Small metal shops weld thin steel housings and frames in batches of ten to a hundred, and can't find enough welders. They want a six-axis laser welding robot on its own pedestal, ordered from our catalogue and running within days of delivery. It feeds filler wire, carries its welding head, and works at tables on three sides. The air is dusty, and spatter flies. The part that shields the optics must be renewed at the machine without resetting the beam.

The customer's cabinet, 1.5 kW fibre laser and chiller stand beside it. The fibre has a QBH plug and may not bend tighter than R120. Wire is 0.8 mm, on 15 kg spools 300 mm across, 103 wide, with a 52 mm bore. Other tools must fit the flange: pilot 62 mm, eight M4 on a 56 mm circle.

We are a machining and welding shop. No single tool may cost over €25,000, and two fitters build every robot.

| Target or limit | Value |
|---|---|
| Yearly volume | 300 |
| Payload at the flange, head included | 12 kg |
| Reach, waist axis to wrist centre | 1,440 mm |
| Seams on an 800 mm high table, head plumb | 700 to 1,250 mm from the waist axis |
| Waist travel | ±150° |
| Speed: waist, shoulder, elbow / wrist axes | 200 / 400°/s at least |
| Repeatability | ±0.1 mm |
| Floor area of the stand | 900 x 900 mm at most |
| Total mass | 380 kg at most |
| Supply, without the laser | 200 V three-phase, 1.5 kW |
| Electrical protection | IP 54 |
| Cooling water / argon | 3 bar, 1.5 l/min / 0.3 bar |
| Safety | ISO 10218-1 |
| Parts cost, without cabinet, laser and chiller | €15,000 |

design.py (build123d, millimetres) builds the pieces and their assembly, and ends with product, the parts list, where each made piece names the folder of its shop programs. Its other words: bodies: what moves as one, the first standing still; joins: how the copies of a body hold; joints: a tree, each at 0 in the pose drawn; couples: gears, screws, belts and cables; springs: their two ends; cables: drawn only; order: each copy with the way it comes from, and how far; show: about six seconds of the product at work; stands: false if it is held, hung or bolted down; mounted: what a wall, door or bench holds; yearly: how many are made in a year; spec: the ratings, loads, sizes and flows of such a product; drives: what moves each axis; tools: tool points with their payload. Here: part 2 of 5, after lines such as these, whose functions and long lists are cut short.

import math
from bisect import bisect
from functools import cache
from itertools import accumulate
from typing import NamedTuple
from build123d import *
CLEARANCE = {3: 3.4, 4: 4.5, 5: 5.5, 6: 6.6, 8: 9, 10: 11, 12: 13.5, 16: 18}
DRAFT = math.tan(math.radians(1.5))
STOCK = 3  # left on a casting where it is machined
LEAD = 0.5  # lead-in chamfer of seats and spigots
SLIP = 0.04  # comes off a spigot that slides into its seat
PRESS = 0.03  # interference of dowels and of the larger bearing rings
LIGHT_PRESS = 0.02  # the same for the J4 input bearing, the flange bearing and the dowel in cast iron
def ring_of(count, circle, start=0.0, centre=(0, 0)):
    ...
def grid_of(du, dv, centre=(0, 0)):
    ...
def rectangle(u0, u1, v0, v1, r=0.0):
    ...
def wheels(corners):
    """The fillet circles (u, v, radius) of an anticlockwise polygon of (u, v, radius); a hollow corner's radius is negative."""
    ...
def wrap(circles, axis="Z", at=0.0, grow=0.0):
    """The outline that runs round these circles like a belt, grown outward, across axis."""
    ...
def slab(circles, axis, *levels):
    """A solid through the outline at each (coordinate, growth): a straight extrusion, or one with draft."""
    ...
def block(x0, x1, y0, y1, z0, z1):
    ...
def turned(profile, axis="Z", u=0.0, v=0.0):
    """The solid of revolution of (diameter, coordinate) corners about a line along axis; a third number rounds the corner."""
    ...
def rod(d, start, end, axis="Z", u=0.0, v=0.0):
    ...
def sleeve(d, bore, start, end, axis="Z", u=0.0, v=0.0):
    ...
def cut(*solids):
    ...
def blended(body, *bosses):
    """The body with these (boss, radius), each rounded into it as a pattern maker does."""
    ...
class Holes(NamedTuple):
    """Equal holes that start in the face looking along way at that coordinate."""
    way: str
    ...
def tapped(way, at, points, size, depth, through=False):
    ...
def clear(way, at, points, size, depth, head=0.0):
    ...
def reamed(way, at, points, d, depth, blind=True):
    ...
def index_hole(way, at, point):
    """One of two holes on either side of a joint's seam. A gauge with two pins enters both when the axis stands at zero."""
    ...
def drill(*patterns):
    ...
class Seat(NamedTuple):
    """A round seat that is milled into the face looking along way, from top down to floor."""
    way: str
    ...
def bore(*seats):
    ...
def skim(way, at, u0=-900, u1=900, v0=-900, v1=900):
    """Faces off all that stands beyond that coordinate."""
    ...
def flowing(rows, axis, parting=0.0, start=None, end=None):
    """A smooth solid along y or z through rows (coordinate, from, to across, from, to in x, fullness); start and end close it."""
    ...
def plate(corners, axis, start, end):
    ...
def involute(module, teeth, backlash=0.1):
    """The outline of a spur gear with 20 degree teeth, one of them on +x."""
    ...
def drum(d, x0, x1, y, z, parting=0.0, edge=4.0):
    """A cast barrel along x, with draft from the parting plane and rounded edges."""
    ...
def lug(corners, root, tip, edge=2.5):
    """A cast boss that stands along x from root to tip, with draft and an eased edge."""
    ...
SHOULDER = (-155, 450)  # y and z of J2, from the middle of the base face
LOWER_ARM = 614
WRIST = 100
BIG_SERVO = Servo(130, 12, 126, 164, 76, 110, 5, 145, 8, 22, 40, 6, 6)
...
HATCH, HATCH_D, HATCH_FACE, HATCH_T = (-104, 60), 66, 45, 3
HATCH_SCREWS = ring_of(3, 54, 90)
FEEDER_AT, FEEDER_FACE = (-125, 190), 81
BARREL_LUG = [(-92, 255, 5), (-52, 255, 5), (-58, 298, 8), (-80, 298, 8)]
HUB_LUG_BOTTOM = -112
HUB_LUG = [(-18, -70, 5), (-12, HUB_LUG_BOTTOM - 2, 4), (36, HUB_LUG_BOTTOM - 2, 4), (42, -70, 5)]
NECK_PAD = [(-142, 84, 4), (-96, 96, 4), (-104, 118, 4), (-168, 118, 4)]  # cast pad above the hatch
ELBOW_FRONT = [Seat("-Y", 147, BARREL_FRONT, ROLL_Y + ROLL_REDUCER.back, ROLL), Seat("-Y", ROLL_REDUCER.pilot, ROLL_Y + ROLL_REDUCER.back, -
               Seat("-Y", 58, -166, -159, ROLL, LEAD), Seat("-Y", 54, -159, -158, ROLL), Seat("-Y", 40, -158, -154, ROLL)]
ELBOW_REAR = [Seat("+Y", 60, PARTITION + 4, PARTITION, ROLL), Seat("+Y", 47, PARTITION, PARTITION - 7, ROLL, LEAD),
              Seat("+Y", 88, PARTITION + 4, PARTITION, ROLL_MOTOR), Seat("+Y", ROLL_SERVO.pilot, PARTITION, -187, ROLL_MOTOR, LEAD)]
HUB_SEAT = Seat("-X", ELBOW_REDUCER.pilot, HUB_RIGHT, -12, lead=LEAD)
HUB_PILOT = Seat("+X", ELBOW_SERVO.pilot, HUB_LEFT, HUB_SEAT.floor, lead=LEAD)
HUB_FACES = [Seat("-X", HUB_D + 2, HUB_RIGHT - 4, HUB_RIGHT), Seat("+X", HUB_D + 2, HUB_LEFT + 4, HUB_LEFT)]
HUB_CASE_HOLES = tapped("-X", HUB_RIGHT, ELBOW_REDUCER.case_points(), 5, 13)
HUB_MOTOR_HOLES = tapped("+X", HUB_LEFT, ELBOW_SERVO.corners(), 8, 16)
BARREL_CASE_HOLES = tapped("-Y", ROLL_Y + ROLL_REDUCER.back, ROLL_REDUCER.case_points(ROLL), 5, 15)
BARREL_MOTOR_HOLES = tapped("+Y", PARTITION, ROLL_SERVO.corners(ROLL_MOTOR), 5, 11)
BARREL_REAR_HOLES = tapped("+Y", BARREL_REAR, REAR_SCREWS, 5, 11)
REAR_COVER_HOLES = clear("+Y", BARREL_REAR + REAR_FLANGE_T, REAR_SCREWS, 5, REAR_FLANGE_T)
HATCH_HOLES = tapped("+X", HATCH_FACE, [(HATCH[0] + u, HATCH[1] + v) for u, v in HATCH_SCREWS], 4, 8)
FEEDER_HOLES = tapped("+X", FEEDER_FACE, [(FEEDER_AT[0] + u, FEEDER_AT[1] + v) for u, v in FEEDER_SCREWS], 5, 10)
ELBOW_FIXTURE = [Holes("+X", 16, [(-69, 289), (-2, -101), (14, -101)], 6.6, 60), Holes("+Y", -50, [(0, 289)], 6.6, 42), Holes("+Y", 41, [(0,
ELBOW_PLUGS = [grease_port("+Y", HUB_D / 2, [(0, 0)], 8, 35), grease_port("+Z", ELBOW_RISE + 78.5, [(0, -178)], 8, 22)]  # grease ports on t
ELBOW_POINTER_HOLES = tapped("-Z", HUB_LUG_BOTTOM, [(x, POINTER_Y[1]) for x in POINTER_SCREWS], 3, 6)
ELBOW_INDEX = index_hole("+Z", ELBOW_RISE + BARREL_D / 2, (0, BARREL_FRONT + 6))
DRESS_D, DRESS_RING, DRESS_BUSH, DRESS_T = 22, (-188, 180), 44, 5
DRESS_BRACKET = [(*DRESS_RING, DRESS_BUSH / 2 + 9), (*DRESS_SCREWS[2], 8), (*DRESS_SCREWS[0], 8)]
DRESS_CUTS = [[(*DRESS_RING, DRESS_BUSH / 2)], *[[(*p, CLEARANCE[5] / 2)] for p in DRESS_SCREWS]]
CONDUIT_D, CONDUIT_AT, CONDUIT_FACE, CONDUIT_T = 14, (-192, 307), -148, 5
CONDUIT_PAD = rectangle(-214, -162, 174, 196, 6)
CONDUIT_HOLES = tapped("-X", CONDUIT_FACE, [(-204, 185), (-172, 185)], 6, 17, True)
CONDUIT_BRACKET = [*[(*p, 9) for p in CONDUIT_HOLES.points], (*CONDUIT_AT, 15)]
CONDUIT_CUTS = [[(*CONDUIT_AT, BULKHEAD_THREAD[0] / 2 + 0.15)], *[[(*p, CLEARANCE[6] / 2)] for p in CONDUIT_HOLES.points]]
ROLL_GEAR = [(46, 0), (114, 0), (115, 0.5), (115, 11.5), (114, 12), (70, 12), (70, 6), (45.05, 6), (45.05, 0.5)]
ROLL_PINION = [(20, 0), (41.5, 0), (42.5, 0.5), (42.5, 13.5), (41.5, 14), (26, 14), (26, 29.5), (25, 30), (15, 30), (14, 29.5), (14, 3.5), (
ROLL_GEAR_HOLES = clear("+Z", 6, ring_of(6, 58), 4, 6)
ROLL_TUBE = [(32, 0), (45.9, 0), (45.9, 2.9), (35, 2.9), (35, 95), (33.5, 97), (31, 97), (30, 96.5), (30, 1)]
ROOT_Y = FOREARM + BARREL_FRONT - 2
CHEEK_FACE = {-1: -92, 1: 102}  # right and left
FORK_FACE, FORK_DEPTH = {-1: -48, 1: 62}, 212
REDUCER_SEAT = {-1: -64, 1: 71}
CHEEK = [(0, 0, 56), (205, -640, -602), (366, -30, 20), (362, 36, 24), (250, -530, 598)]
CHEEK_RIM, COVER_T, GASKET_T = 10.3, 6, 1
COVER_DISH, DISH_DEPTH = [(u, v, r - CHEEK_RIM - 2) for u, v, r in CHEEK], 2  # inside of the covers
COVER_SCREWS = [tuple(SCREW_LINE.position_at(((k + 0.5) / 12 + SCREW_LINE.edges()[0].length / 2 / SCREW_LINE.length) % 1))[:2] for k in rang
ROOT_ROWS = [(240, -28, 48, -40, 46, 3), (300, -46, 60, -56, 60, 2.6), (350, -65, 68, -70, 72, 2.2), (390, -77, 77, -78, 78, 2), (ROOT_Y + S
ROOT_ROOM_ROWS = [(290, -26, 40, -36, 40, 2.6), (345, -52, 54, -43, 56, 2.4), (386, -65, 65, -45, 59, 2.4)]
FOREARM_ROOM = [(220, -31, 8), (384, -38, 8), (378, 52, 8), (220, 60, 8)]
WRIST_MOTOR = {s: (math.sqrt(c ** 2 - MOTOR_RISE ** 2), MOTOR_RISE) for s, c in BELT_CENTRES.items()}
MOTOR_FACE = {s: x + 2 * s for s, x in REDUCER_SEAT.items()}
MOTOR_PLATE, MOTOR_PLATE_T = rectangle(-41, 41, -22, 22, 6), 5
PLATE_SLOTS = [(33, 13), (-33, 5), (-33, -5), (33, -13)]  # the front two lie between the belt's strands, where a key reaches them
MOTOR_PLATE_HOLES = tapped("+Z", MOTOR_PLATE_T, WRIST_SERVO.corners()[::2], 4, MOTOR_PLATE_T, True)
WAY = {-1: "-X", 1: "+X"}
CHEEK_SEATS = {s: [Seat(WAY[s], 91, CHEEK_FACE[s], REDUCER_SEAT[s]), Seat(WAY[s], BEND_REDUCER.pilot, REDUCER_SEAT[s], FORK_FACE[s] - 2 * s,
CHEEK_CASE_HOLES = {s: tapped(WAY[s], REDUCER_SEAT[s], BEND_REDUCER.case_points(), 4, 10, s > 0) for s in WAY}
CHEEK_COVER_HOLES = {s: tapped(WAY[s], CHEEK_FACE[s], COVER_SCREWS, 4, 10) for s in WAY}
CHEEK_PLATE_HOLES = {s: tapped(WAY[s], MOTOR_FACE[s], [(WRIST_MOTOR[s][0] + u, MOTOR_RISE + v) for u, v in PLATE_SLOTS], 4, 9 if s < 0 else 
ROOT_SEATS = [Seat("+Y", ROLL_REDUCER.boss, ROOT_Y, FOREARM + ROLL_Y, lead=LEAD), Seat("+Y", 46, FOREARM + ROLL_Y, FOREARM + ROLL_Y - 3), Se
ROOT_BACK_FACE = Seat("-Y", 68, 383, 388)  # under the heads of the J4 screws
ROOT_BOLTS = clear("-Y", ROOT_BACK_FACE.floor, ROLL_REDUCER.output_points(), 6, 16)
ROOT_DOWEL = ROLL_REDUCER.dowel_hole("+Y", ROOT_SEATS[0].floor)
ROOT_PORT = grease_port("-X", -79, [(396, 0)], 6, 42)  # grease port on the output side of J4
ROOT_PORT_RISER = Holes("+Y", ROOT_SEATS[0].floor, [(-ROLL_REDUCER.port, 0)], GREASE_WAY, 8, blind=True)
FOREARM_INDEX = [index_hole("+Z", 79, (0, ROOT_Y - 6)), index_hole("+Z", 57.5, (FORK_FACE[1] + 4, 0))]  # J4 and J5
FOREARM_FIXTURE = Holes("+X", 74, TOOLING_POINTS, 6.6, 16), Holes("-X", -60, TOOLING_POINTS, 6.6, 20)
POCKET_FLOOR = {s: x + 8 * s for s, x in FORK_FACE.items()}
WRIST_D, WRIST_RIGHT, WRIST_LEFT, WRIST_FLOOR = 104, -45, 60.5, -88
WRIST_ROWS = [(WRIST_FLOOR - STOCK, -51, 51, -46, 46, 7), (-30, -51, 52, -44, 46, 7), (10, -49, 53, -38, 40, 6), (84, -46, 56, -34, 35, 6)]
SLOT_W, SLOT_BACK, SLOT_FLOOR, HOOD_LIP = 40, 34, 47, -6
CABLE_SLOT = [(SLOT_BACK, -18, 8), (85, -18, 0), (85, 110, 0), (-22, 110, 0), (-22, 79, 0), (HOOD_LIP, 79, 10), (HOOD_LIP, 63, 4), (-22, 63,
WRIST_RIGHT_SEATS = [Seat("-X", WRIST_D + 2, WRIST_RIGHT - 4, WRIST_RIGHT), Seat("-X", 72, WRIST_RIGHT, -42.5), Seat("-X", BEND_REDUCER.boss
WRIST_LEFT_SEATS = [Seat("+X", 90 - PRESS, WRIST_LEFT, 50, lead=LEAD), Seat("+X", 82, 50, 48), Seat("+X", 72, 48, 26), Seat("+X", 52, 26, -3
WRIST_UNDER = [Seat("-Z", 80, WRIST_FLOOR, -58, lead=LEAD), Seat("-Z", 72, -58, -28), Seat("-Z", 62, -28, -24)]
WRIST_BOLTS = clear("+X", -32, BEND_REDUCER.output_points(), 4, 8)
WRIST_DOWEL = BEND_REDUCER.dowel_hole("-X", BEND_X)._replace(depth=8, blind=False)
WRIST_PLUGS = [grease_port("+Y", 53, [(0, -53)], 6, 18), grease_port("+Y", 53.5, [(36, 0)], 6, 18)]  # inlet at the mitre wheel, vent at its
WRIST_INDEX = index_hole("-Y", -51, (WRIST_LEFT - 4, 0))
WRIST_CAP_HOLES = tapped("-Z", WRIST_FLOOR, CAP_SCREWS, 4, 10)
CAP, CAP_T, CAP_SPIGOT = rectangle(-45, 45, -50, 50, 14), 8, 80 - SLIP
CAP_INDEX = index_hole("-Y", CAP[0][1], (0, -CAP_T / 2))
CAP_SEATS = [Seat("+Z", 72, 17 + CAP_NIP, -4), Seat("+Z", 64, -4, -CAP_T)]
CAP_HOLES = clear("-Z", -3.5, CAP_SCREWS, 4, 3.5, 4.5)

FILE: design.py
# Tool flange: pilot 62 h7, bore 44, eight M4 and a 4 H7 dowel on a 56 circle.
# Inside the wrist it has the bearing's seat, a thread for the nut that clamps the inner ring, the seat of the mitre wheel, and that of the tube's seal
FLANGE_THREAD, NUT_Z, WHEEL_SEAT, SHIM_T, FLANGE_TOP = (50, 1), (42, 49), 48.5, 0.5, 71.5
TUBE_SEAL = (35, 42, 4)
FLANGE = [(45, 0), (61, 0), (61.98, 0.5), (61.98, 29), (50 + LIGHT_PRESS, 29), (50 + LIGHT_PRESS, 41), (WHEEL_SEAT, 41), (WHEEL_SEAT, 43.2), (50 - SLIP, 43.2), (50 - SLIP, 48.2),
          (WHEEL_SEAT + PRESS, NUT_Z[1]), (WHEEL_SEAT + PRESS, 70), (47.5, FLANGE_TOP), (TUBE_SEAL[1] + 1, FLANGE_TOP), (TUBE_SEAL[1], FLANGE_TOP - LEAD),
          (TUBE_SEAL[1], FLANGE_TOP - TUBE_SEAL[2]), (38, FLANGE_TOP - TUBE_SEAL[2]), (38, 43), (44, 40), (44, 0.5)]
# The wheel is pressed on over a key, DIN 6885-3, 5 x 3 x 14, down to whatever shim it has. Its keyway runs through, and a set screw bears on the key
MITRE_KEY, KEY_FLOOR, KEY_H = [(0, 52.5, 2.5), (0, 61.5, 2.5)], WHEEL_SEAT / 2 - 1.9, 3
WHEEL_SET_SCREW = tapped("+X", 33, [(0, 54.5 - WRIST)], 4, 8, True)
# The pinion is centred by a spigot in the reducer's output, and clocked by its dowel
OUTPUT_RECESS, PINION_SPIGOT = (24, 6), (23.98, 5)
# A steel tube, sealed into a bore of the wrist and held by a set screw, reaches down into the flange; a lip seal in the flange runs on its ground end
TUBE_SEATS = [Seat("-Z", 44, WRIST_UNDER[2].floor, 27), Seat("-Z", 38, 27, 44, lead=1)]
TUBE_BORE, TUBE_END, TUBE_COLLAR, TUBE_RING, TUBE_RING_Z = 30, -39, TUBE_SEATS[1].d - 0.02, 34, 32
TUBE_SET_SCREW, TUBE_BAND = tapped("+Y", SLOT_BACK, [(0, 38.5)], 5, 16, True), 36.6
grooved = lambda d, middle, width: [(TUBE_COLLAR, middle - width / 2), (d, middle - width / 2), (d, middle + width / 2), (TUBE_COLLAR, middle + width / 2)]
WRIST_TUBE = [(TUBE_BORE, TUBE_END), (TUBE_SEAL[0] - 1.6, TUBE_END), (TUBE_SEAL[0], TUBE_END + 2), (TUBE_SEAL[0], 26.5), (TUBE_COLLAR, 28),
              *grooved(TUBE_RING + 0.8, TUBE_RING_Z, 2.7), *grooved(TUBE_BAND, TUBE_SET_SCREW.points[0][1], 4),
              (TUBE_COLLAR, TUBE_SEATS[1].floor - LEAD), (TUBE_COLLAR - 1, TUBE_SEATS[1].floor), (TUBE_BORE, TUBE_SEATS[1].floor)]
PINION_SHIM_CUTS = [[(0, 0, OUTPUT_RECESS[0] / 2 + 0.5)], *[[(*p, CLEARANCE[4] / 2)] for p in BEND_REDUCER.output_points() + BEND_REDUCER.dowel_hole("+Z", 0).points]]
FLANGE_SCREWS, FLANGE_DOWEL = ring_of(8, 56), ring_of(1, 56, 22.5)
FLANGE_HOLES = [tapped("-Z", 0, FLANGE_SCREWS, 4, 9), reamed("-Z", 0, FLANGE_DOWEL, 4, 8)]

# ---------------------------------------------------------------- laser head, from the flange face
HEAD_TOP, HEAD_BOTTOM, HEAD_W, HEAD_L, HEAD_WALL, HEAD_CORNER, HEAD_PLATE_T = -28, -204, 100, 130, 4, 5, 12
ADAPTER = [(42, -30), (46, -30), (46, HEAD_TOP), (70, HEAD_TOP), (72, -20), (92, -3), (92, 3), (63, 3), (62, 2.5), (62, 0), (42, 0)]
ADAPTER_HOLES = [clear("-Z", -12, FLANGE_SCREWS, 4, 12, 16), tapped("-Z", HEAD_TOP, ring_of(4, 56, 67.5), 4, 9), reamed("+Z", 0, FLANGE_DOWEL, 4 - PRESS, 7),
                 index_hole("-Y", -ADAPTER[6][0] / 2, (0, 0))]
# Both ends of the case are faced and have a milled seat. Four tie rods, bonded into the bottom plate's threads, draw both plates against its shoulders
HEAD_SEAT = rectangle(-47.5, 47.5, -62.5, 62.5, 5.5)
inset = lambda play: [(u - math.copysign(play / 2, u), v - math.copysign(play / 2, v), r) for u, v, r in HEAD_SEAT]
HEAD_PLATE, MOUNT_PLATE = inset(SLIP), inset(1)
CASE_BOTTOM = HEAD_BOTTOM + 0.2  # the bottom plate stands proud of the case
CASE_SCREWS_X = (-26, 26)
# The mounting plate stays on the robot. The head hangs under it on four screws and two dowels, and comes off whole
MOUNT_Z, MOUNT_SCREWS, MOUNT_DOWELS = HEAD_TOP - 10, grid_of(76, 112), [(0, -50), (0, 50)]
MOUNT_SEAT = Seat("+Z", 46.1, HEAD_TOP, -30)
MOUNT_HOLES = [clear("-Z", MOUNT_Z + 4.5, ADAPTER_HOLES[1].points, 4, 5.5, 4.5), clear("+Z", HEAD_TOP - 4.5, MOUNT_SCREWS, 4, 5.5, 4.5),
               reamed("-Z", MOUNT_Z, MOUNT_DOWELS, 4, HEAD_TOP - MOUNT_Z, blind=False)]
SHOULDERS_Z, CASE_SCREWS_Z, TIE_RODS = (MOUNT_Z - HEAD_PLATE_T, HEAD_BOTTOM + HEAD_PLATE_T), HEAD_BOTTOM + HEAD_PLATE_T / 2, grid_of(76, 88)
HEAD_CASE_HOLES = [clear(way, s * HEAD_L / 2, [(x, CASE_SCREWS_Z) for x in CASE_SCREWS_X], 3, HEAD_WALL) for way, s in (("-Y", -1), ("+Y", 1))]
HEAD_TOP_HOLES = [tapped("+Z", MOUNT_Z, MOUNT_SCREWS, 4, HEAD_PLATE_T, True), reamed("+Z", MOUNT_Z, MOUNT_DOWELS, 4 - PRESS, 7)]
TIE_LENGTH, TIE_NUT_ROOM = 165, 6.5
TIE_HOLES = clear("+Z", MOUNT_Z - TIE_NUT_ROOM, TIE_RODS, 5, HEAD_PLATE_T - TIE_NUT_ROOM, TIE_NUT_ROOM)._replace(seat=14)  # room for a socket
HEAD_TOP_POCKET, POCKET_DEPTH = rectangle(-31, 31, -44, 44, 8), 8  # lightens it
HEAD_BOTTOM_TAPPED = [tapped(way, y, [(x, CASE_SCREWS_Z) for x in CASE_SCREWS_X], 3, 9) for way, y in (("-Y", HEAD_PLATE[0][1]), ("+Y", HEAD_PLATE[2][1]))]
BLOCK_SCREWS, BLOCK_DOWELS, SLEEVE_BRACKET_SCREWS = grid_of(37, 37), [(-19.5, 0), (19.5, 0)], [(-14, 38), (-14, 54), (13, 46)]
HEAD_BOTTOM_HOLES = [Holes("+Z", SHOULDERS_Z[1], [(0, 0)], 25, HEAD_PLATE_T), clear("+Z", SHOULDERS_Z[1], BLOCK_SCREWS, 4, HEAD_PLATE_T),
                     reamed("+Z", SHOULDERS_Z[1], BLOCK_DOWELS, 4, HEAD_PLATE_T, blind=False), tapped("+Z", SHOULDERS_Z[1], TIE_RODS, 5, HEAD_PLATE_T, True),
                     tapped("+Z", SHOULDERS_Z[1], SLEEVE_BRACKET_SCREWS, 4, HEAD_PLATE_T, True)]
SCREEN_Z, SCREEN_FRAME, SCREEN_T, SCREEN_WINDOW = -101, (84, 76), 16, 50
SCREEN_SCREWS = grid_of(74, 66, (0, SCREEN_Z))
SCREEN_HOLES = tapped("+Y", -HEAD_L / 2, SCREEN_SCREWS, 3, 8)
HEAD_FRONT_HOLES = [clear("-Y", -HEAD_L / 2, SCREEN_SCREWS, 3, HEAD_WALL), Holes("-Y", -HEAD_L / 2, [(0, SCREEN_Z)], 12, HEAD_WALL)]
LID, LID_T, LID_WINDOW = rectangle(-50, 50, -139, -89, 3), 1, rectangle(-38, 38, -130, -98, 6)
LID_HOLES = tapped("+X", HEAD_W / 2, grid_of(88, 38, (0, -114)), 3, HEAD_WALL, True)
# Optics. The fibre comes in from behind, level, into a water-cooled barrel with the collimator. A dichroic mirror turns the beam down;
# its two tilt screws, behind the service lid, centre the beam in the nozzle. The fibre's socket is screwed in or out to set the focus (20 a turn), and locked.
LENS_D, LENS_SEAT, COLLIMATOR_F, BEAM_Z = 30, 7.6, 60, -160
BARREL_W, BARREL_Y, PORT_T, FOCUS_THREAD = 50, (30, 84), 7, (26, 1)
OPTICS_BARREL = rectangle(-BARREL_W / 2, BARREL_W / 2, BEAM_Z - BARREL_W / 2, BEAM_Z + BARREL_W / 2)
BARREL_SCREWS = [(x, BEAM_Z + z) for x, z in ((19.5, 19.5), (-19.5, 19.5), (-20, -6), (20, -6))]
BARREL_SEATS = [Seat("-Y", 34, BARREL_Y[0], BARREL_Y[0] + 2, (0, BEAM_Z)), Seat("-Y", LENS_D + 0.1, BARREL_Y[0] + 2, BARREL_Y[0] + 2 + LENS_SEAT, (0, BEAM_Z))]
BARREL_BORE = Holes("+Y", BARREL_Y[1], [(0, BEAM_Z)], 25, 48, FOCUS_THREAD[0], 16, blind=True)
BARREL_HOLES = clear("+Y", BARREL_Y[1], BARREL_SCREWS, 4, BARREL_Y[1] - BARREL_Y[0])
WATER_X, WATER_Z = 16, BEAM_Z - 18.5
WATER_WAYS = [Holes("+Y", BARREL_Y[1], [(-WATER_X, WATER_Z), (WATER_X, WATER_Z)], 5, 42, 6, 8, blind=True), Holes("-X", -BARREL_W / 2, [(46, WATER_Z)], 4.2, 40.5, 5, 6, blind=True)]
FIBRE_Y = BARREL_SEATS[1].floor - 3 + COLLIMATOR_F  # the fibre's end face
PLUG_END, CAMERA_Z = 146, SCREEN_Z
BARREL_WINDOW = rectangle(-26, 26, BEAM_Z - 26, BEAM_Z + 26, 2.5)
HEAD_SOCKET_HOLE = Holes("+Y", HEAD_L / 2, [(0, CAMERA_Z - 16)], 11, HEAD_WALL, 12, HEAD_WALL)  # M12 x 1
BLOCK_W, BLOCK_BOTTOM = 48, -276
BLOCK_LENS_SEAT = Seat("+Z", LENS_D + 0.1, HEAD_BOTTOM, HEAD_BOTTOM - LENS_SEAT)
BLOCK_HOLES = [tapped("+Z", HEAD_BOTTOM, BLOCK_SCREWS, 4, 9), Holes("+Z", HEAD_BOTTOM, [(0, 0)], 17, 72), reamed("+Z", HEAD_BOTTOM, BLOCK_DOWELS, 4 - PRESS, 7)]
NOZZLE_SEAT = Holes("-Z", BLOCK_BOTTOM, [(0, 0)], 22.5, 22, 24, 16, blind=True)
DRAWER_Z, DRAWER_SLOT, DRAWER_DEPTH = -224, (32, 10), 41
DRAWER_END, DRAWER_BACK = DRAWER_DEPTH - BLOCK_W / 2, -BLOCK_W / 2 - 0.8 * GASKET_T  # the tray bottoms in its slot when the gasket is squeezed by a fifth
# The drawer's face seal rides in over a ramp of 30 degrees at the slot's mouth, and over a chamfer at the beam's bore
SLOT_RAMP, SLOT_FLOOR_Z = (0.7, 1.2), DRAWER_Z - DRAWER_SLOT[1] / 2
BLOCK_BEAM_SEATS = [Seat("+Z", 24, BLOCK_LENS_SEAT.floor, SLOT_FLOOR_Z + 0.5), Seat("+Z", BLOCK_HOLES[1].d, SLOT_FLOOR_Z, SLOT_FLOOR_Z - 2, lead=LEAD)]
DRAWER_SCREWS = [(-20, DRAWER_Z), (20, DRAWER_Z)]
NOZZLE_THREAD, TIP_THREAD = (24, 1.5), (16, 1)
NOZZLE_TUBE = [(17, -418), (22, -418), (24, -417), (24, -409), (21.8, -409), (21.8, -406), (28, -406), (28, -276), (21.8, -276), (21.8, -273), (24, -273), (24, -265), (22, -264), (17, -264)]
NOZZLE = [(16, -460), (21, -460), (26, -454), (28, -446), (28, -406), (24, -406), (24, -420), (22.4, -420), (22.4, -424), (15, -424), (15, -448), (16, -448)]
NOZZLE_TIP = [(3, -470), (8, -470), (19, -462), (19, -460), (14.6, -460), (14.6, -458), (16, -458), (16, -452), (14.6, -451.3), (10, -451.3), (10, -462), (3, -464.1)]
GUIDE_AT, GUIDE_Y, GUIDE_SLOPE, GUIDE_ROD = (58, -259), -33, 42, (10, 174)
GUIDE_CLAMP, GUIDE_CLAMP_T = [(-12, -15, 3), (12, -15, 3), (12, 42, 5), (-52, 42, 3), (-52, 26, 3), (-12, 26, 4.5)], 18  # x along the rod
GUIDE_CLAMP_HOLES = clear("+Z", 4.5, [(-44, 34), (-30, 34)], 4, 13.5, 4.5)
# The guide stands swung aside. To weld, the rod is turned, the holder swivelled and the tube drawn out until the wire meets the focus.
# The union is swivelled after it, so that the liner between them lies in one bend of R95; its collet is then closed on the liner.
PIVOT_REACH, TIP_SLOPE, WIRE_OFFSET = 186, 60, 20.5  # along the rod to the holder's pivot; from the pivot to the wire
GUIDE_SETTING = {"guide rod": -15, "guide swivel": 79.5, "guide tube": 27, "union swivel": 87}  # the wire comes in at 39 degrees, 20 out of its tip
KNUCKLE, KNUCKLE_STEP = [(-8, -8, 7.9), (46, -8, 2), (46, 8, 2), (-8, 8, 7.9)], 14  # x along the rod, from the pivot
TIP_HOLDER, TIP_HOLDER_T = [(-18, 12, 3), (-8, -8.5, 7), (8, -8.5, 7), (12, 12, 3), (12, 29, 3), (-18, 29, 3)], 18  # x against the wire's run, from the pivot
HOLDER_STEP, HOLDER_FRONT, TUBE_THREAD = 12, -18, (10, 1)
GUIDE_TUBE, THREAD_END = [(6, -13), (8.6, -13), (8.6, -9.5), (10, -8.8), (10, 62), (6, 62)], 3  # its nose seats in the tip
WIRE_TIP = [(1, -62), (10, -62), (14, -58), (14, 0), (10, 0), (10, -10), (9, -10), (9, -13), (5.2, -13), (5.2, -55), (1, -56.3)]  # the liner reaches the floor of its bore
UNION_AT, UNION_Y, UNION_SLOPE, UNION_EAR, UNION_EAR_T = (-65, -256), -39, 148, (-96, -219), 6
UNION_ARM = [(-65, -273, 8), (-10, -273, 3), (-10, -245, 3), (-21, -245, 3), (-21, -260, 4), (-58.5, -260, 4), (-95, -209.5, 6), (-105.5, -217, 6)]
UNION_ARM_T, UNION_ARM_SCREWS = 5, [(-15.5, -267), (-15.5, -251)]
tilted = lambda origin, slope, u, v: (origin[0] + u * math.cos(math.radians(slope)) - v * math.sin(math.radians(slope)), origin[1] + u * math.sin(math.radians(slope)) + v * math.cos(math.radians(slope)))
BLOCK_FRONT_HOLES = [tapped("-Y", -BLOCK_W / 2, DRAWER_SCREWS, 3, 7),
                     tapped("-Y", -BLOCK_W / 2, [tilted(GUIDE_AT, GUIDE_SLOPE, *p) for p in GUIDE_CLAMP_HOLES.points], 4, 8), tapped("-Y", -BLOCK_W / 2, UNION_ARM_SCREWS, 4, 9)]
GAS_INLET = tapped("+Y", BLOCK_W / 2, [(0, -246)], 5, 16, True)
# A bent bracket under the head carries the clamp of the dress sleeve, in line with the fibre's plug, so that fibre and hoses take no pull
SLEEVE_T, SLEEVE_BEND, SLEEVE_WEB_X, SLEEVE_WEB_Y, CLAMP_CAP = 4, 6, -28, (68, 190), 14
SLEEVE_BEND_AT = (SLEEVE_WEB_X + SLEEVE_BEND, HEAD_BOTTOM + SLEEVE_BEND)  # x and z of the bend's axis
SLEEVE_FOOT = [(SLEEVE_BEND_AT[0], 30, 4), (21, 30, 4), (21, 80, 10), (-6, 130, 10), (-6, SLEEVE_WEB_Y[1], 4), (SLEEVE_BEND_AT[0], SLEEVE_WEB_Y[1], 0)]
SLEEVE_WEB = [(SLEEVE_WEB_Y[0], SLEEVE_BEND_AT[1], 0), (SLEEVE_WEB_Y[1], SLEEVE_BEND_AT[1], 0), (SLEEVE_WEB_Y[1], BEAM_Z + 26, 4), (158, BEAM_Z + 26, 6), (SLEEVE_WEB_Y[0], -182, 4)]
SLEEVE_CLAMP = rectangle(162, 188, BEAM_Z - 24, BEAM_Z + 24, 3)
SLEEVE_CLAMP_SCREWS = [(175, BEAM_Z - 17), (175, BEAM_Z + 17)]
SLEEVE_FOOT_HOLES = clear("-Z", HEAD_BOTTOM - SLEEVE_T, SLEEVE_BRACKET_SCREWS, 4, SLEEVE_T)


# ================================================================ made pieces
# ---------------------------------------------------------------- pedestal
def make_foot_plate():
    with BuildPart() as foot:
        add(plate(FOOT, "Z", 0, PLATE_T))
        drill(ANCHOR_HOLES)
    return foot.part


def make_column_side():
    with BuildPart() as wall:
        with BuildSketch():
            Rectangle(SIDE_W, SIDE_H, align=(Align.CENTER, Align.MIN))
        extrude(amount=SIDE_T)
    return wall.part


def make_column_back():
    with BuildPart() as wall:
        add(make_column_side())
        cut(plate(ANCHOR_WINDOW, "Z", 0, SIDE_T))
    return wall.part


def make_gusset():
    with BuildPart() as gusset:
        add(plate(GUSSET, "Z", 0, SIDE_T))
    return gusset.part


def make_top_plate():
    with BuildPart() as top:
        add(plate(TOP_PLATE, "Z", 0, TOP_T))
        fillet(top.faces().sort_by(Axis.Z)[-1].edges(), TOP_EDGE)
        cut(plate(HAND_HOLE, "Z", 0, TOP_T))
        drill(PEDESTAL_TAPPED, PEDESTAL_DOWELS, PEDESTAL_TIES)
    return top.part


# ---------------------------------------------------------------- base
@cache
def base_blank():
    half, box, rim = BASE_SQUARE / 2, BOX_W / 2, BASE_H + STOCK
    with BuildPart() as blank:
        add(blended(turned([(0, 0), (BASE_D + 5, 0), (BASE_D - 2, rim), (0, rim)]),
                    (slab(wheels(rectangle(-box, box, 40, BOX_END + 1.5, 10)), "Z", (-STOCK, 3), (BOX_H - 4, 0), (BOX_H, -4)), 2),
                    (slab(wheels(rectangle(-half, half, -half, half, 12)), "Z", (-STOCK, 0.7), (BASE_PLATE - 2, 0), (BASE_PLATE, -2)), 3)))
        add(slab(wheels(rectangle(-box - 9, box + 9, 100, BOX_END - 8, 8)), "Z", (-STOCK, 0.5), (14, 0), (16, -2)))
        for y in (-34, 34):  # ribs down both sides
            add(slab(wheels(rectangle(-147, 147, y - 7, y + 7, 4)), "Z", (10, 2.7), (BASE_H - 8, 0), (BASE_H - 5, -3)))
        add(slab(wheels(rectangle(-9, 9, -147.5, -130, 3)), "Z", (10, 1.2 + 1.5), (BASE_H + 1.5, 0)))  # zero mark
        add(slab(wheels(rectangle(25, 138, -half - 2, -140, 3)), "Z", (-STOCK, 0.6), (BASE_PLATE - 5, 0)))  # locating edge
        cut(turned([(0, DECK[1]), (BASE_D - 2 * BASE_WALL - 5, DECK[1], 4), (BASE_D - 2 * BASE_WALL - 1.5, rim + 1), (0, rim + 1)]))
        add(slab(wheels(STOP_BLOCK), "Z", (DECK[1] - 2, 0.7), (STOP_BLOCK_TOP, 0)))
        fillet(blank.edges(Select.NEW), STOP_FILLET)
        skim("+Y", BOX_END + STOCK)
    return blank.part


@cache
def base_core():
    inner = BOX_W / 2 - BASE_WALL
    with BuildPart() as core:
        add(turned([(0, -10), (BASE_D - 18, -10), (BASE_D - 22, DECK[0], 8), (0, DECK[0])]))
        add(slab(wheels(rectangle(-inner, inner, 146, BOX_END - 16, 8)), "Z", (-10, 0), (BOX_H - 14, -2), (BOX_H - 8, -7)))
        add(plate(BOX_WAY, "Y", 90, 170))
        add(plate(BOX_WINDOW, "Y", BOX_END - 30, BOX_END + 20))
    return core.part


def make_base():
    with BuildPart() as base:
        add(base_blank())
        cut(base_core())
        skim("-Z", 0)
        skim("+Z", BASE_H)
        skim("+Y", BOX_END)
        bore(*BASE_SEATS)
        drill(BASE_DRAINS, BASE_HOLD_DOWN, BASE_DOWEL_HOLES, BASE_TO_REDUCER, BASE_DOWEL_J1, BASE_PORT, BASE_PORT_RISER, BASE_INDEX, BASE_PANEL_HOLES, EARTH_HOLE)
    return base.part


def panel_cuts():
    sockets = [wheels(rectangle(x - SOCKET_W / 2, x + SOCKET_W / 2, z - length / 2, z + length / 2, 3)) for (x, z), length in zip(SOCKETS, SOCKET_LENGTHS)]
    return sockets + [[(*PANEL_GROMMET, GROMMET_D / 2)]] + [[(*p, CLEARANCE[4] / 2)] for p in PANEL_SCREWS]


def pierce(outlines, axis, start, end):
    cut(*[rod(2 * c[0][2], start, end, axis, *c[0][:2]) if len(c) == 1 else slab(c, axis, start, end) for c in outlines])


def make_connector_plate():
    with BuildPart() as panel:
        add(plate(PANEL, "Y", 0, PANEL_T))
        pierce(panel_cuts(), "Y", 0, PANEL_T)
        drill(*PANEL_TAPPED)
    return panel.part


def make_battery_board():
    with BuildPart() as board:
        with BuildSketch():
            Rectangle(*BOARD)
            with Locations(*BOARD_HOLES):
                Circle(1.6, mode=Mode.SUBTRACT)
        extrude(amount=1.6)
    return board.part


def lathe_piece(profile, *holes):
    with BuildPart() as piece:
        add(turned(profile))
        drill(*holes)
    return piece.part


def make_waist_tube():
    return lathe_piece(WAIST_TUBE)


def make_waist_stop():
    return lathe_piece(WAIST_STOP)


def gear(profile, module, teeth, width, *holes, servo=None):
    with BuildPart() as wheel:
        add(turned(profile))
        cut(rod(module * teeth + 20, -1, width).cut(Solid.extrude(involute(module, teeth).translate((0, 0, -2)), (0, 0, width + 4))))
        if servo:  # keyway, DIN 6885
            cut(block(0, keyway_depth(servo), -servo.key / 2, servo.key / 2, -1, 60))
        drill(*holes)
    return wheel.part


def keyway_depth(servo):
    return servo.shaft / 2 + {3: 1.4, 5: 2.3, 6: 2.8}[servo.key]


def make_waist_gear():
    return gear(WAIST_GEAR, WAIST_MODULE, WAIST_TEETH[1], 16, WAIST_GEAR_HOLES)


def make_waist_pinion():
    return gear(WAIST_PINION, WAIST_MODULE, WAIST_TEETH[0], 18, servo=BIG_SERVO)


# ---------------------------------------------------------------- turret
def ear():
    return drum(EAR_D, EAR_RIGHT - STOCK, EAR_LEFT + STOCK, *SHOULDER)


def ear_web():
    (right, left), flared = WEB_X, WEB_WINDOW + 2 * WEB_EDGE
    web = slab(wheels(EAR_WEB), "X", (right, -WEB_EDGE), right + WEB_EDGE, left - WEB_EDGE, (left, -WEB_EDGE))
    return web.cut(turned([(0, right), (flared, right), (WEB_WINDOW, right + WEB_EDGE), (WEB_WINDOW, left - WEB_EDGE), (flared, left), (0, left)], "X", *LINER_WAY))


@cache
def turret_blank():
    with BuildPart() as blank:
        add(blended(flowing(TURRET_ROWS, "Z"), (drum(62, EXIT_FACE, 0, *HARNESS_EXIT), 8), (lug(rectangle(-126, -84, 216, 234, 7), 0, 158), 4)))  # with harness exit and left lifting lug
        add(ear())
        add(rod(WAIST_REDUCER.flange + 2, TURRET_Z - STOCK, SKIRT_Z + 2))
        add([lug(EAR_LUG, 0, LUG_END), lug(PLUG_PAD, 0, 22), lug(PLUG_PAD, 0, -10)])
        add([lug(SPOOL_LUG, 0, SPOOL_FACE + STOCK, 1.5), lug(SPOOL_LUG, 0, -5, 1.5)])
        add(lug(rectangle(-148, -104, 216, 236, 7), 0, -156))  # right lifting lug
        add(lug(POST_LUG, 0, POST_AT[0] - 14))
        add(lug(rectangle(-151, -135, SKIRT_Z + 1, 222, 4), 0, 11))  # zero mark
        add(lug(rectangle(-151, -135, SKIRT_Z + 1, 222, 4), 0, -11))
    return blank.part


@cache
def turret_core():
    pad = BIG_SERVO.square / 2 + 2
    with BuildPart() as core:
        add(flowing(BOWL_ROWS, "Z"))
        add(plate(RIM, "X", EAR_LEFT - 2, 175))
        add(plate(EAR_BACK, "X", -150, EAR_LEFT))
        add(rod(40, -150, -60, "X", *HARNESS_EXIT))
        cut(ear(), ear_web(), turned([(0, 150), (232, 150), (230, 194, 4), (194, 196, 3), (190, GEAR_DECK + 2, 6), (0, GEAR_DECK + 2)]),
            rod(72, 150, WAIST_PAD, "Z", *WAIST_MOTOR),
            plate(rectangle(-pad, pad, WAIST_MOTOR[1] - pad, 200, 10), "Z", WAIST_PAD - 20, WAIST_PAD + STOCK), plate(rectangle(-22, 22, -150, -92, 8), "Z", 150, 210))
        add(turned([(0, 140), (174, 140), (174, 176), (158, 178), (156, 201), (46, 202), (46, 240), (0, 240)]))  # gear room
        add(rod(47, 188, WAIST_PAD + 10, "Z", *WAIST_MOTOR))
        add(turned([(0, -80), (143, -80), (141, -20), (128, -16), (124, 14, 6), (102, 14), (102, 60), (0, 60)], "X", *SHOULDER))  # J2 grease room
    return core.part

def make_turret():
    with BuildPart() as turret:
        add(turret_blank())
        cut(turret_core())
        cut(rod(WAIST_REDUCER.flange + 8, TURRET_Z - 10, TURRET_Z), rod(EAR_D + 4, EAR_RIGHT - 10, EAR_RIGHT, "X", *SHOULDER), plate(EAR_FACE, "X", EAR_LEFT, EAR_LEFT + 10),
            plate(WAIST_PAD_CUT, "Z", WAIST_PAD, RIM_Z + 5), plate(rectangle(SPOOL_FACE, SPOOL_FACE + 24, SPOOL_FACE_START, 250, 10), "Z", 168, 260))
        skim("+Z", EAR_LUG_TOP)
        bore(*TURRET_UNDER, *TURRET_ABOVE, EAR_SEAT, EAR_PILOT)
        drill(TURRET_CASE_HOLES, TURRET_MOTOR_HOLES, TURRET_STOP_HOLE, EAR_CASE_HOLES, EAR_MOTOR_HOLES, TURRET_DRAINS, TURRET_SPOOL_HOLES, TURRET_EYE, *TURRET_PLUGS,
              TURRET_POINTER_HOLES, TURRET_INDEX, LIFTING_HOLE, POST_HOLE)
    return turret.part


# ---------------------------------------------------------------- wire spool
BRACKET_HOLES = clear("+X", BRACKET_T, [(SPOOL_AT[0] + u, SPOOL_AT[1] + v) for u, v in SPINDLE_SCREWS], 6, BRACKET_T)
BRACKET_EDGE_HOLES = tapped("-Y", OUTLET_Y, [(x - SPOOL_FACE, z) for x, z in OUTLET_SCREWS], 5, 10)


def make_spool_bracket():
    with BuildPart() as bracket:
        add(plate(BRACKET, "X", 0, BRACKET_T))
        drill(clear("+X", BRACKET_T, SPOOL_LUG_SCREWS, 10, BRACKET_T), BRACKET_HOLES, BRACKET_EDGE_HOLES)
    return bracket.part


def make_outlet_plate():
    with BuildPart() as holder:
        add(slab(OUTLET_PLATE, "Y", -OUTLET_T, 0))
        pierce(OUTLET_CUTS, "Y", -OUTLET_T, 0)
    return holder.part


def case_outside(hand):
    """Half of the spool case without its room, rim at z = 0; hand mirrors the latch for the lid."""
    top = CASE_D - 2 * DRAFT * CASE_HALF
    rib = Solid.make_loft([wrap(wheels(rectangle(CASE_D / 2 - 8, r, -w, w)), "Z", z) for r, w, z in ((LATCH_R + 6.5, 1.3, 1), (CASE_D / 2 - 2, 0.6, 46))], ruled=True)
    with BuildPart() as half:
        add(turned([(0, 0), (CASE_D, 0), (top, CASE_HALF, 14), (0, CASE_HALF)]))
        for angle in LATCH_ANGLES:
            add(Rot(0, 0, hand * angle) * slab(wheels(rectangle(CASE_D / 2 - 10, LATCH_R + 7, -36, 36, 2)), "Z", (0, 0), (LATCH_T, -0.1)))
            add([Rot(0, 0, hand * angle + turn) * rib for turn in (-10.5, -4, 4, 10.5)])
    return half.part


def case_room():
    inner = CASE_D - 2 * CASE_WALL
    return turned([(0, -1), (inner, -1), (inner - 2 * DRAFT * (CASE_HALF - 2), CASE_HALF - CASE_WALL, 11), (0, CASE_HALF - CASE_WALL)])


def latch_points(hand):
    return [ring_of(1, 2 * LATCH_R, hand * angle)[0] for angle in LATCH_ANGLES]


def outlet_notch(hand):
    """Outline and depth of the notch for the wire cone in the case (-1) or the lid (1)"""
    width, height = OUTLET_NOTCH
    middle = hand * (OUTLET_AT[1] + 1 - SPOOL_AT[1])
    return rectangle(-142, -76, middle - height / 2, middle + height / 2, 6), width / 2 + hand * (OUTLET_AT[0] - CASE_X - CASE_HALF)


@cache
def spool_case_moulding():
    with BuildPart() as case:
        add(case_outside(-1))
        cut(case_room())
        drill(clear("+Z", CASE_HALF, [(u, -v) for u, v in SPINDLE_SCREWS], 6, CASE_WALL), clear("+Z", LATCH_T, latch_points(-1), 4, LATCH_T))
    return case.part


def make_spool_case():
    notch, depth = outlet_notch(-1)
    with BuildPart() as case:
        add(spool_case_moulding())
        cut(plate(notch, "Z", 0, depth))
    return case.part


@cache
def spool_lid_moulding():
    with BuildPart() as lid:
        add(case_outside(1))
        cut(case_room())
        for d in (90, 150, 240):  # stiffening rings
            add(turned([(d - 5, CASE_HALF - 1), (d + 5, CASE_HALF - 1), (d + 2, LID_CROWN), (d - 2, LID_CROWN)]))
        add(turned([(0, CASE_HALF - 1), (32, CASE_HALF - 1), (28, LID_CROWN), (0, LID_CROWN)]))
        drill(clear("+Z", LATCH_T, latch_points(1), 4, LATCH_T))
    return lid.part


def make_spool_lid():
    notch, depth = outlet_notch(1)
    with BuildPart() as lid:
        add(spool_lid_moulding())
        cut(plate(notch, "Z", 0, depth))
        drill(LID_EYE)
    return lid.part


def make_spool_spindle():
    with BuildPart() as spindle:
        add(turned(SPINDLE))
        skim("+X", SPINDLE_FLAT, v0=FLAT_START)
        drill(SPINDLE_HOLES, SPINDLE_END)
    return spindle.part


def make_spool_hub():
    return lathe_piece(SPOOL_HUB)


def make_drag_disc():
    with BuildPart() as disc:
        add(rod(DRAG_DISC[0], 0, DRAG_DISC[1]))
        pierce([DISC_HOLE], "Z", 0, DRAG_DISC[1])
    return disc.part


def make_drag_spring():
    with BuildPart() as spring:
        add(sleeve(DRAG_SPRING[0], DRAG_SPRING[0] - 2 * DRAG_SPRING[1], 0, DRAG_SPRING[2]))
    return spring.part


# ---------------------------------------------------------------- lower arm
@cache
def lower_arm_blank():
    middle = sum(GUARD_Y) / 2
    guard = slab(wheels(GUARD), "Y", (GUARD_Y[0], -2.5), (GUARD_Y[0] + 2.5, 0), (GUARD_Y[1] - 2.5, 0), (GUARD_Y[1], -2.5)).intersect(
        lug(rectangle(middle - 8.2, middle + 8.2, 200, 370, 5), -98, -163))
    with BuildPart() as blank:
        add(blended(flowing(ARM_ROWS, "Z", ARM_PARTING, (98, "barrel"), (60, "barrel")), (guard, 5),
                    *[(lug(rectangle(y - 12, y + 12, z - 19, z + 19, 6), -74, BOSS_FACE + STOCK), 4) for y, z in ARM_BOSSES],
                    *[(drum(22, CLIP_FACE - STOCK, -106, y, z, ARM_PARTING, 2), 3) for y, z in CLIP_PADS]))
        cut(turned([(0, HUB_RECESS), (128, HUB_RECESS, 4), (134, -132), (0, -132)], "X"),
            turned([(0, TOP_RECESS), (92, TOP_RECESS, 3), (95, -120), (0, -120)], "X", 0, LOWER_ARM))
    return blank.part


def lower_arm_prints():
    return [turned([(0, COLLAR_X - 2), (WINDOW_D + 1, COLLAR_X - 2), (WINDOW_D - 2, -35), (0, -35)], "X", y, z) for y, z in ARM_WINDOWS]


@cache
def lower_arm_core():
    with BuildPart() as core:
        add(flowing(ARM_ROOM_ROWS, "Z", ARM_PARTING, (6, "flat"), (8, "flat")))
        cut(*[rod(20, -125, -100, "X", y, z) for y, z in CLIP_PADS])
        cut(*[turned([(0, COLLAR_X), (WINDOW_COLLAR - 12, COLLAR_X, 4), (WINDOW_COLLAR + 38, -60), (0, -60)], "X", y, z) for y, z in ARM_WINDOWS])
        add(lower_arm_prints())
    return core.part


def make_lower_arm():
    with BuildPart() as arm:
        add(lower_arm_blank())
        cut(lower_arm_core())
        skim("+X", BOSS_FACE)
        cut(*[rod(26, CLIP_FACE - 8, CLIP_FACE, "X", y, z) for y, z in CLIP_PADS])
        bore(*ARM_SEATS)
        drill(ARM_HUB_BOLTS, ARM_TOP_BOLTS, *ARM_DOWELS, *ARM_PLUGS, ARM_FIXTURE, *ARM_USER_HOLES, ARM_MARK_HOLES, ARM_CLIP_HOLES)
    return arm.part


def make_zero_mark():
    with BuildPart() as mark:
        add(plate(MARK, "Z", 0, MARK_T))
        drill(clear("+Z", MARK_T, MARK_SCREWS, 3, MARK_T))
    return mark.part


def make_zero_pointer():
    with BuildPart() as pointer:
        add(plate(POINTER, "Z", 0, MARK_T))
        drill(clear("+Z", MARK_T, [(x, 0) for x in POINTER_SCREWS], 3, MARK_T))
    return pointer.part


# ---------------------------------------------------------------- elbow
@cache
def elbow_blank():
    front, rear = BARREL_FRONT - STOCK, BARREL_REAR + STOCK
    with BuildPart() as blank:
        add(blended(turned([(0, front), (BARREL_D, front), (BARREL_D, -200), (142, rear - 5), (0, rear - 5)], "Y", *ROLL),
                    (flowing(BULGE_ROWS, "Y", start=(14, "flat")), 6), (flowing(NECK_ROWS, "Z"), 6), (drum(HUB_D, HUB_RIGHT - STOCK, HUB_LEFT + STOCK, 0, 0), 5),
                    (lug(rectangle(FEEDER_AT[0] - 33, FEEDER_AT[0] + 33, FEEDER_AT[1] - 33, FEEDER_AT[1] + 33, 8), 30, FEEDER_FACE + STOCK), 4)))
        add(slab(REAR_FLANGE, "Y", (rear - 28, -8), (rear - 19, 0), (rear, 0)))
        add(lug(rectangle(GLAND[1] - 25, GLAND[1] + 25, 64, 138, 14), 0, GLAND[0] - 26, 6))
        add(drum(HATCH_D + 2, 0, HATCH_FACE + STOCK, *HATCH, edge=2))
        add([lug(BARREL_LUG, 0, -14), lug(BARREL_LUG, 0, 14), lug(HUB_LUG, 0, LUG_END), lug(HUB_LUG, 0, 14), lug(NECK_PAD, 30, 51, 1.5)])
        add(lug(CONDUIT_PAD, -120, CONDUIT_FACE - STOCK, 1.5))
    return blank.part


@cache
def elbow_core():
    with BuildPart() as core:
        add(flowing(BULGE_ROOM_ROWS, "Y", start=(8, "flat")))
        cut(rod(BARREL_D - 2, -240, -150, "Y", *ROLL), rod(ROLL_SERVO.pilot + 14, -194, -150, "Y", *ROLL_MOTOR))
        add(plate(rectangle(-88, -14, 109, 125, 6), "Y", -175, -125))
        add(flowing(NECK_ROOM_ROWS, "Z"))
        cut(rod(HUB_D - 6, -60, 60, "X"), sleeve(HATCH_D - 2, 38, 30, 60, "X", *HATCH))
        add(rod(40, 0, HATCH_FACE + 30, "X", *HATCH))
        add(plate(rectangle(-24, 24, -136, -84, 10), "Z", 110, 160))
        add(slab(BAY, "Y", (PARTITION + STOCK, -5), (PARTITION + STOCK + 5, 0), (BARREL_REAR + 40, 0)))
        add([plate(rectangle(x, -20, GLAND[1] - 17, GLAND[1] + 17, 12), "Z", 74, top) for x, top in ((GLAND[0] - 18, 122), (-114, 150))])
        add([rod(32, 44, 80, "Z", *GLAND), rod(ROLL_SERVO.pilot - 6, -184, PARTITION + 10, "Y", *ROLL_MOTOR)])
        add(turned([(0, -265), (139, -265), (139, -213), (111, -213), (109, -169), (32, -169), (32, -130), (0, -130)], "Y", *ROLL))
    return core.part


def elbow_hub_core():
    return turned([(0, -75), (105, -75), (103, -12), (102, 70), (0, 70)], "X")


def make_elbow():
    with BuildPart() as elbow:
        add(elbow_blank())
        cut(elbow_core(), elbow_hub_core())
        skim("-Y", BARREL_FRONT)
        skim("+Y", BARREL_REAR, v0=105)
        skim("-Z", HUB_LUG_BOTTOM)
        skim("+X", FEEDER_FACE, FEEDER_AT[0] - 40, FEEDER_AT[0] + 40)
        skim("-X", CONDUIT_FACE, u1=CONDUIT_PAD[1][0] + 4)
        cut(rod(HATCH_D + 6, HATCH_FACE, HATCH_FACE + 8, "X", *HATCH))
        bore(*HUB_FACES, HUB_SEAT, HUB_PILOT, *ELBOW_FRONT, *ELBOW_REAR)
        drill(HUB_CASE_HOLES, HUB_MOTOR_HOLES, BARREL_CASE_HOLES, BARREL_MOTOR_HOLES, BARREL_REAR_HOLES, HATCH_HOLES, FEEDER_HOLES, *ELBOW_FIXTURE, *ELBOW_PLUGS,
              ELBOW_POINTER_HOLES, ELBOW_INDEX, CONDUIT_HOLES)
    return elbow.part


def make_elbow_hatch():
    with BuildPart() as hatch:
        add(rod(HATCH_D, 0, HATCH_T))
        drill(clear("+Z", HATCH_T, HATCH_SCREWS, 4, HATCH_T))
    return hatch.part


@cache
def rear_cover_blank():
    with BuildPart() as blank:
        add(blended(slab(REAR_FLANGE, "Y", (BARREL_REAR - STOCK, 0.3), (BARREL_REAR + REAR_FLANGE_T - 1.5, 0), (BARREL_REAR + REAR_FLANGE_T, -1.5)),
                    (turned([(0, BARREL_REAR), (REAR_D + 2, BARREL_REAR), (REAR_D - 9, REAR_END, 26), (0, REAR_END)], "Y", *ROLL), 3)))
    return blank.part


def rear_cover_core():
    inner = REAR_D - 2 * REAR_WALL
    with BuildPart() as core:
        add(turned([(0, BARREL_REAR - 70), (inner - 1, BARREL_REAR - 70), (inner + 2, BARREL_REAR - STOCK), (inner - 9, REAR_END - REAR_WALL, 21), (0, REAR_END - REAR_WALL)], "Y", *ROLL))
        cut(rod(GLAND_BOSS, REAR_GLAND.at - 10, REAR_GLAND.at + REAR_GLAND.depth, "Z", *REAR_GLAND.points[0]))
    return core.part


def make_rear_cover():
    with BuildPart() as cover:
        add(rear_cover_blank())
        cut(rear_cover_core())
        skim("-Y", BARREL_REAR)
        drill(REAR_COVER_HOLES, REAR_GLAND)
    return cover.part


def make_dress_bracket():
    with BuildPart() as bracket:
        add(slab(DRESS_BRACKET, "Y", 0, DRESS_T))
        pierce(DRESS_CUTS, "Y", 0, DRESS_T)
    return bracket.part


def make_conduit_bracket():
    with BuildPart() as bracket:
        add(slab(CONDUIT_BRACKET, "X", 0, CONDUIT_T))
        pierce(CONDUIT_CUTS, "X", 0, CONDUIT_T)
    return bracket.part


def make_roll_gear():
    return gear(ROLL_GEAR, ROLL_MODULE, ROLL_TEETH[1], 12, ROLL_GEAR_HOLES)


def make_roll_pinion():
    return gear(ROLL_PINION, ROLL_MODULE, ROLL_TEETH[0], 14, servo=ROLL_SERVO)


def make_roll_tube():
    return lathe_piece(ROLL_TUBE)


# ---------------------------------------------------------------- forearm
def motor_pad(s, grow=0.0):
    y, z = WRIST_MOTOR[s]
    return rectangle(y - 44 - grow, y + 44 + grow, z - 23 - grow, z + 23 + grow, 6.5 + grow)


@cache
def forearm_blank():
    with BuildPart() as blank:
        add(slab(CHEEK, "X", (CHEEK_FACE[-1] - STOCK, 0), (0, 2.6), (CHEEK_FACE[1] + STOCK, 0)))
        add(flowing(ROOT_ROWS, "Y"))
        for s in WAY:  # belt pockets, with a raised seat for the reducer and a pad for the motor
            floor = POCKET_FLOOR[s]
            pocket = slab(CHEEK, "X", (floor, -CHEEK_RIM - 3), (floor + 2 * s, -CHEEK_RIM - 1), (CHEEK_FACE[s] + (STOCK + 1) * s, -CHEEK_RIM))
            cut(pocket.cut(drum(100, *sorted((floor - 2 * s, REDUCER_SEAT[s] + 2.5 * s)), 0, 0, edge=1), lug(motor_pad(s, 4.5), floor - 2 * s, MOTOR_FACE[s] + 2.5 * s, 1)))
    return blank.part


@cache
def forearm_core():
    with BuildPart() as core:
        add(plate([(FORK_FACE[-1], -90, 0), (FORK_FACE[1], -90, 0), (FORK_FACE[1], FORK_DEPTH, 34), (FORK_FACE[-1], FORK_DEPTH, 34)], "Z", -90, 100))
        add(plate(FOREARM_ROOM, "X", FORK_FACE[-1] + 3, FORK_FACE[1] - 2))
        add(flowing(ROOT_ROOM_ROWS, "Y"))
        add(rod(68, FORK_DEPTH - 20, ROOT_ROOM_ROWS[-1][0], "Y"))
        add(rod(34, 380, ROOT_Y + 35, "Y"))
        for s, (y, z) in WRIST_MOTOR.items():
            add(plate(rectangle(y - 25, y + 25, z - 22, z + 22, 4), "X", *sorted((0, MOTOR_FACE[s] + 10 * s))))
            add(rod(63, *sorted((0, REDUCER_SEAT[s] + 10 * s)), "X"))
    return core.part


def make_forearm():
    with BuildPart() as forearm:
        add(forearm_blank())
        cut(forearm_core())
        skim("+Y", ROOT_Y)
        bore(*ROOT_SEATS, ROOT_BACK_FACE)
        drill(ROOT_BOLTS, ROOT_DOWEL, ROOT_PORT, ROOT_PORT_RISER, *FOREARM_INDEX, *FOREARM_FIXTURE)
        for s, way in WAY.items():
            skim(way, CHEEK_FACE[s])
            cut(plate(motor_pad(s), "X", MOTOR_FACE[s], MOTOR_FACE[s] + 5 * s))
            bore(*CHEEK_SEATS[s])
            drill(CHEEK_CASE_HOLES[s], CHEEK_COVER_HOLES[s], CHEEK_PLATE_HOLES[s])
    return forearm.part


def cover_holes(s):
    return clear(WAY[s], s * (COVER_T - 3.5), COVER_SCREWS, 4, COVER_T - 3.5, 4)._replace(seat=12)


def cheek_cover(s):
    with BuildPart() as cover:
        add(slab(CHEEK, "X", 0, s * COVER_T))
        fillet(cover.faces().sort_by(Axis.X)[-1 if s > 0 else 0].edges(), 3)
        cut(slab(COVER_DISH, "X", 0, s * DISH_DEPTH))
        drill(cover_holes(s))
    return cover.part


def make_left_cover():
    return cheek_cover(1)


def make_right_cover():
    return cheek_cover(-1)


GASKET_CUTS = [[(u, v, r - CHEEK_RIM) for u, v, r in CHEEK], *[[(*p, CLEARANCE[4] / 2)] for p in COVER_SCREWS]]
MOTOR_PLATE_CUTS = [[(0, 0, WRIST_SERVO.pilot / 2 + 0.1)], *[[(u - 2, v, 2.25), (u + 2, v, 2.25)] for u, v in PLATE_SLOTS]]


def make_cover_gasket():
    with BuildPart() as gasket:
        add(slab(CHEEK, "X", 0, GASKET_T))
        pierce(GASKET_CUTS, "X", 0, GASKET_T)
    return gasket.part


def make_motor_plate():
    with BuildPart() as slide:
        add(plate(MOTOR_PLATE, "Z", 0, MOTOR_PLATE_T))
        pierce(MOTOR_PLATE_CUTS, "Z", 0, MOTOR_PLATE_T)
        drill(MOTOR_PLATE_HOLES)
    return slide.part


# ---------------------------------------------------------------- wrist
@cache
def wrist_blank():
    with BuildPart() as blank:
        add(blended(flowing(WRIST_ROWS, "Z", end=(50, "barrel")), (drum(WRIST_D, WRIST_RIGHT - STOCK, WRIST_LEFT + STOCK, 0, 0), 6)))
    return blank.part


@cache
def wrist_core():
    with BuildPart() as core:
        add(turned([(0, -120), (74, -120), (74, -61), (66, -61), (65, -30), (38, -29), (38, 23), (TUBE_BORE + 1, 25), (TUBE_BORE + 1, SLOT_FLOOR + 5), (0, SLOT_FLOOR + 5)]))
        add(turned([(0, -29), (45, -29), (46, 29), (65, 29), (66, 51), (83, 53), (84, 90), (0, 90)], "X"))
        add(plate(CABLE_SLOT, "X", -SLOT_W / 2, SLOT_W / 2))
    return core.part


def make_wrist_body():
    with BuildPart() as wrist:
        add(wrist_blank())
        cut(wrist_core())
        skim("-Z", WRIST_FLOOR)
        skim("+X", WRIST_LEFT)
        bore(*WRIST_RIGHT_SEATS, *WRIST_LEFT_SEATS, *WRIST_UNDER, *TUBE_SEATS)
        drill(WRIST_BOLTS, WRIST_DOWEL, WRIST_CAP_HOLES, TUBE_SET_SCREW, *WRIST_PLUGS, WRIST_INDEX)
    return wrist.part


def make_bearing_cap():
    with BuildPart() as cap:
        add(plate(CAP, "Z", -CAP_T, 0))
        add(rod(CAP_SPIGOT, 0, CAP_SEATS[0].top))
        bore(*CAP_SEATS)
        drill(CAP_HOLES, CAP_INDEX)
    return cap.part

def make_tool_flange():
    with BuildPart() as flange:
        add(turned(FLANGE))
        cut(slab(MITRE_KEY, "X", KEY_FLOOR, KEY_FLOOR + KEY_H))
        drill(*FLANGE_HOLES)
    return flange.part


def make_wrist_tube():
    return lathe_piece(WRIST_TUBE)
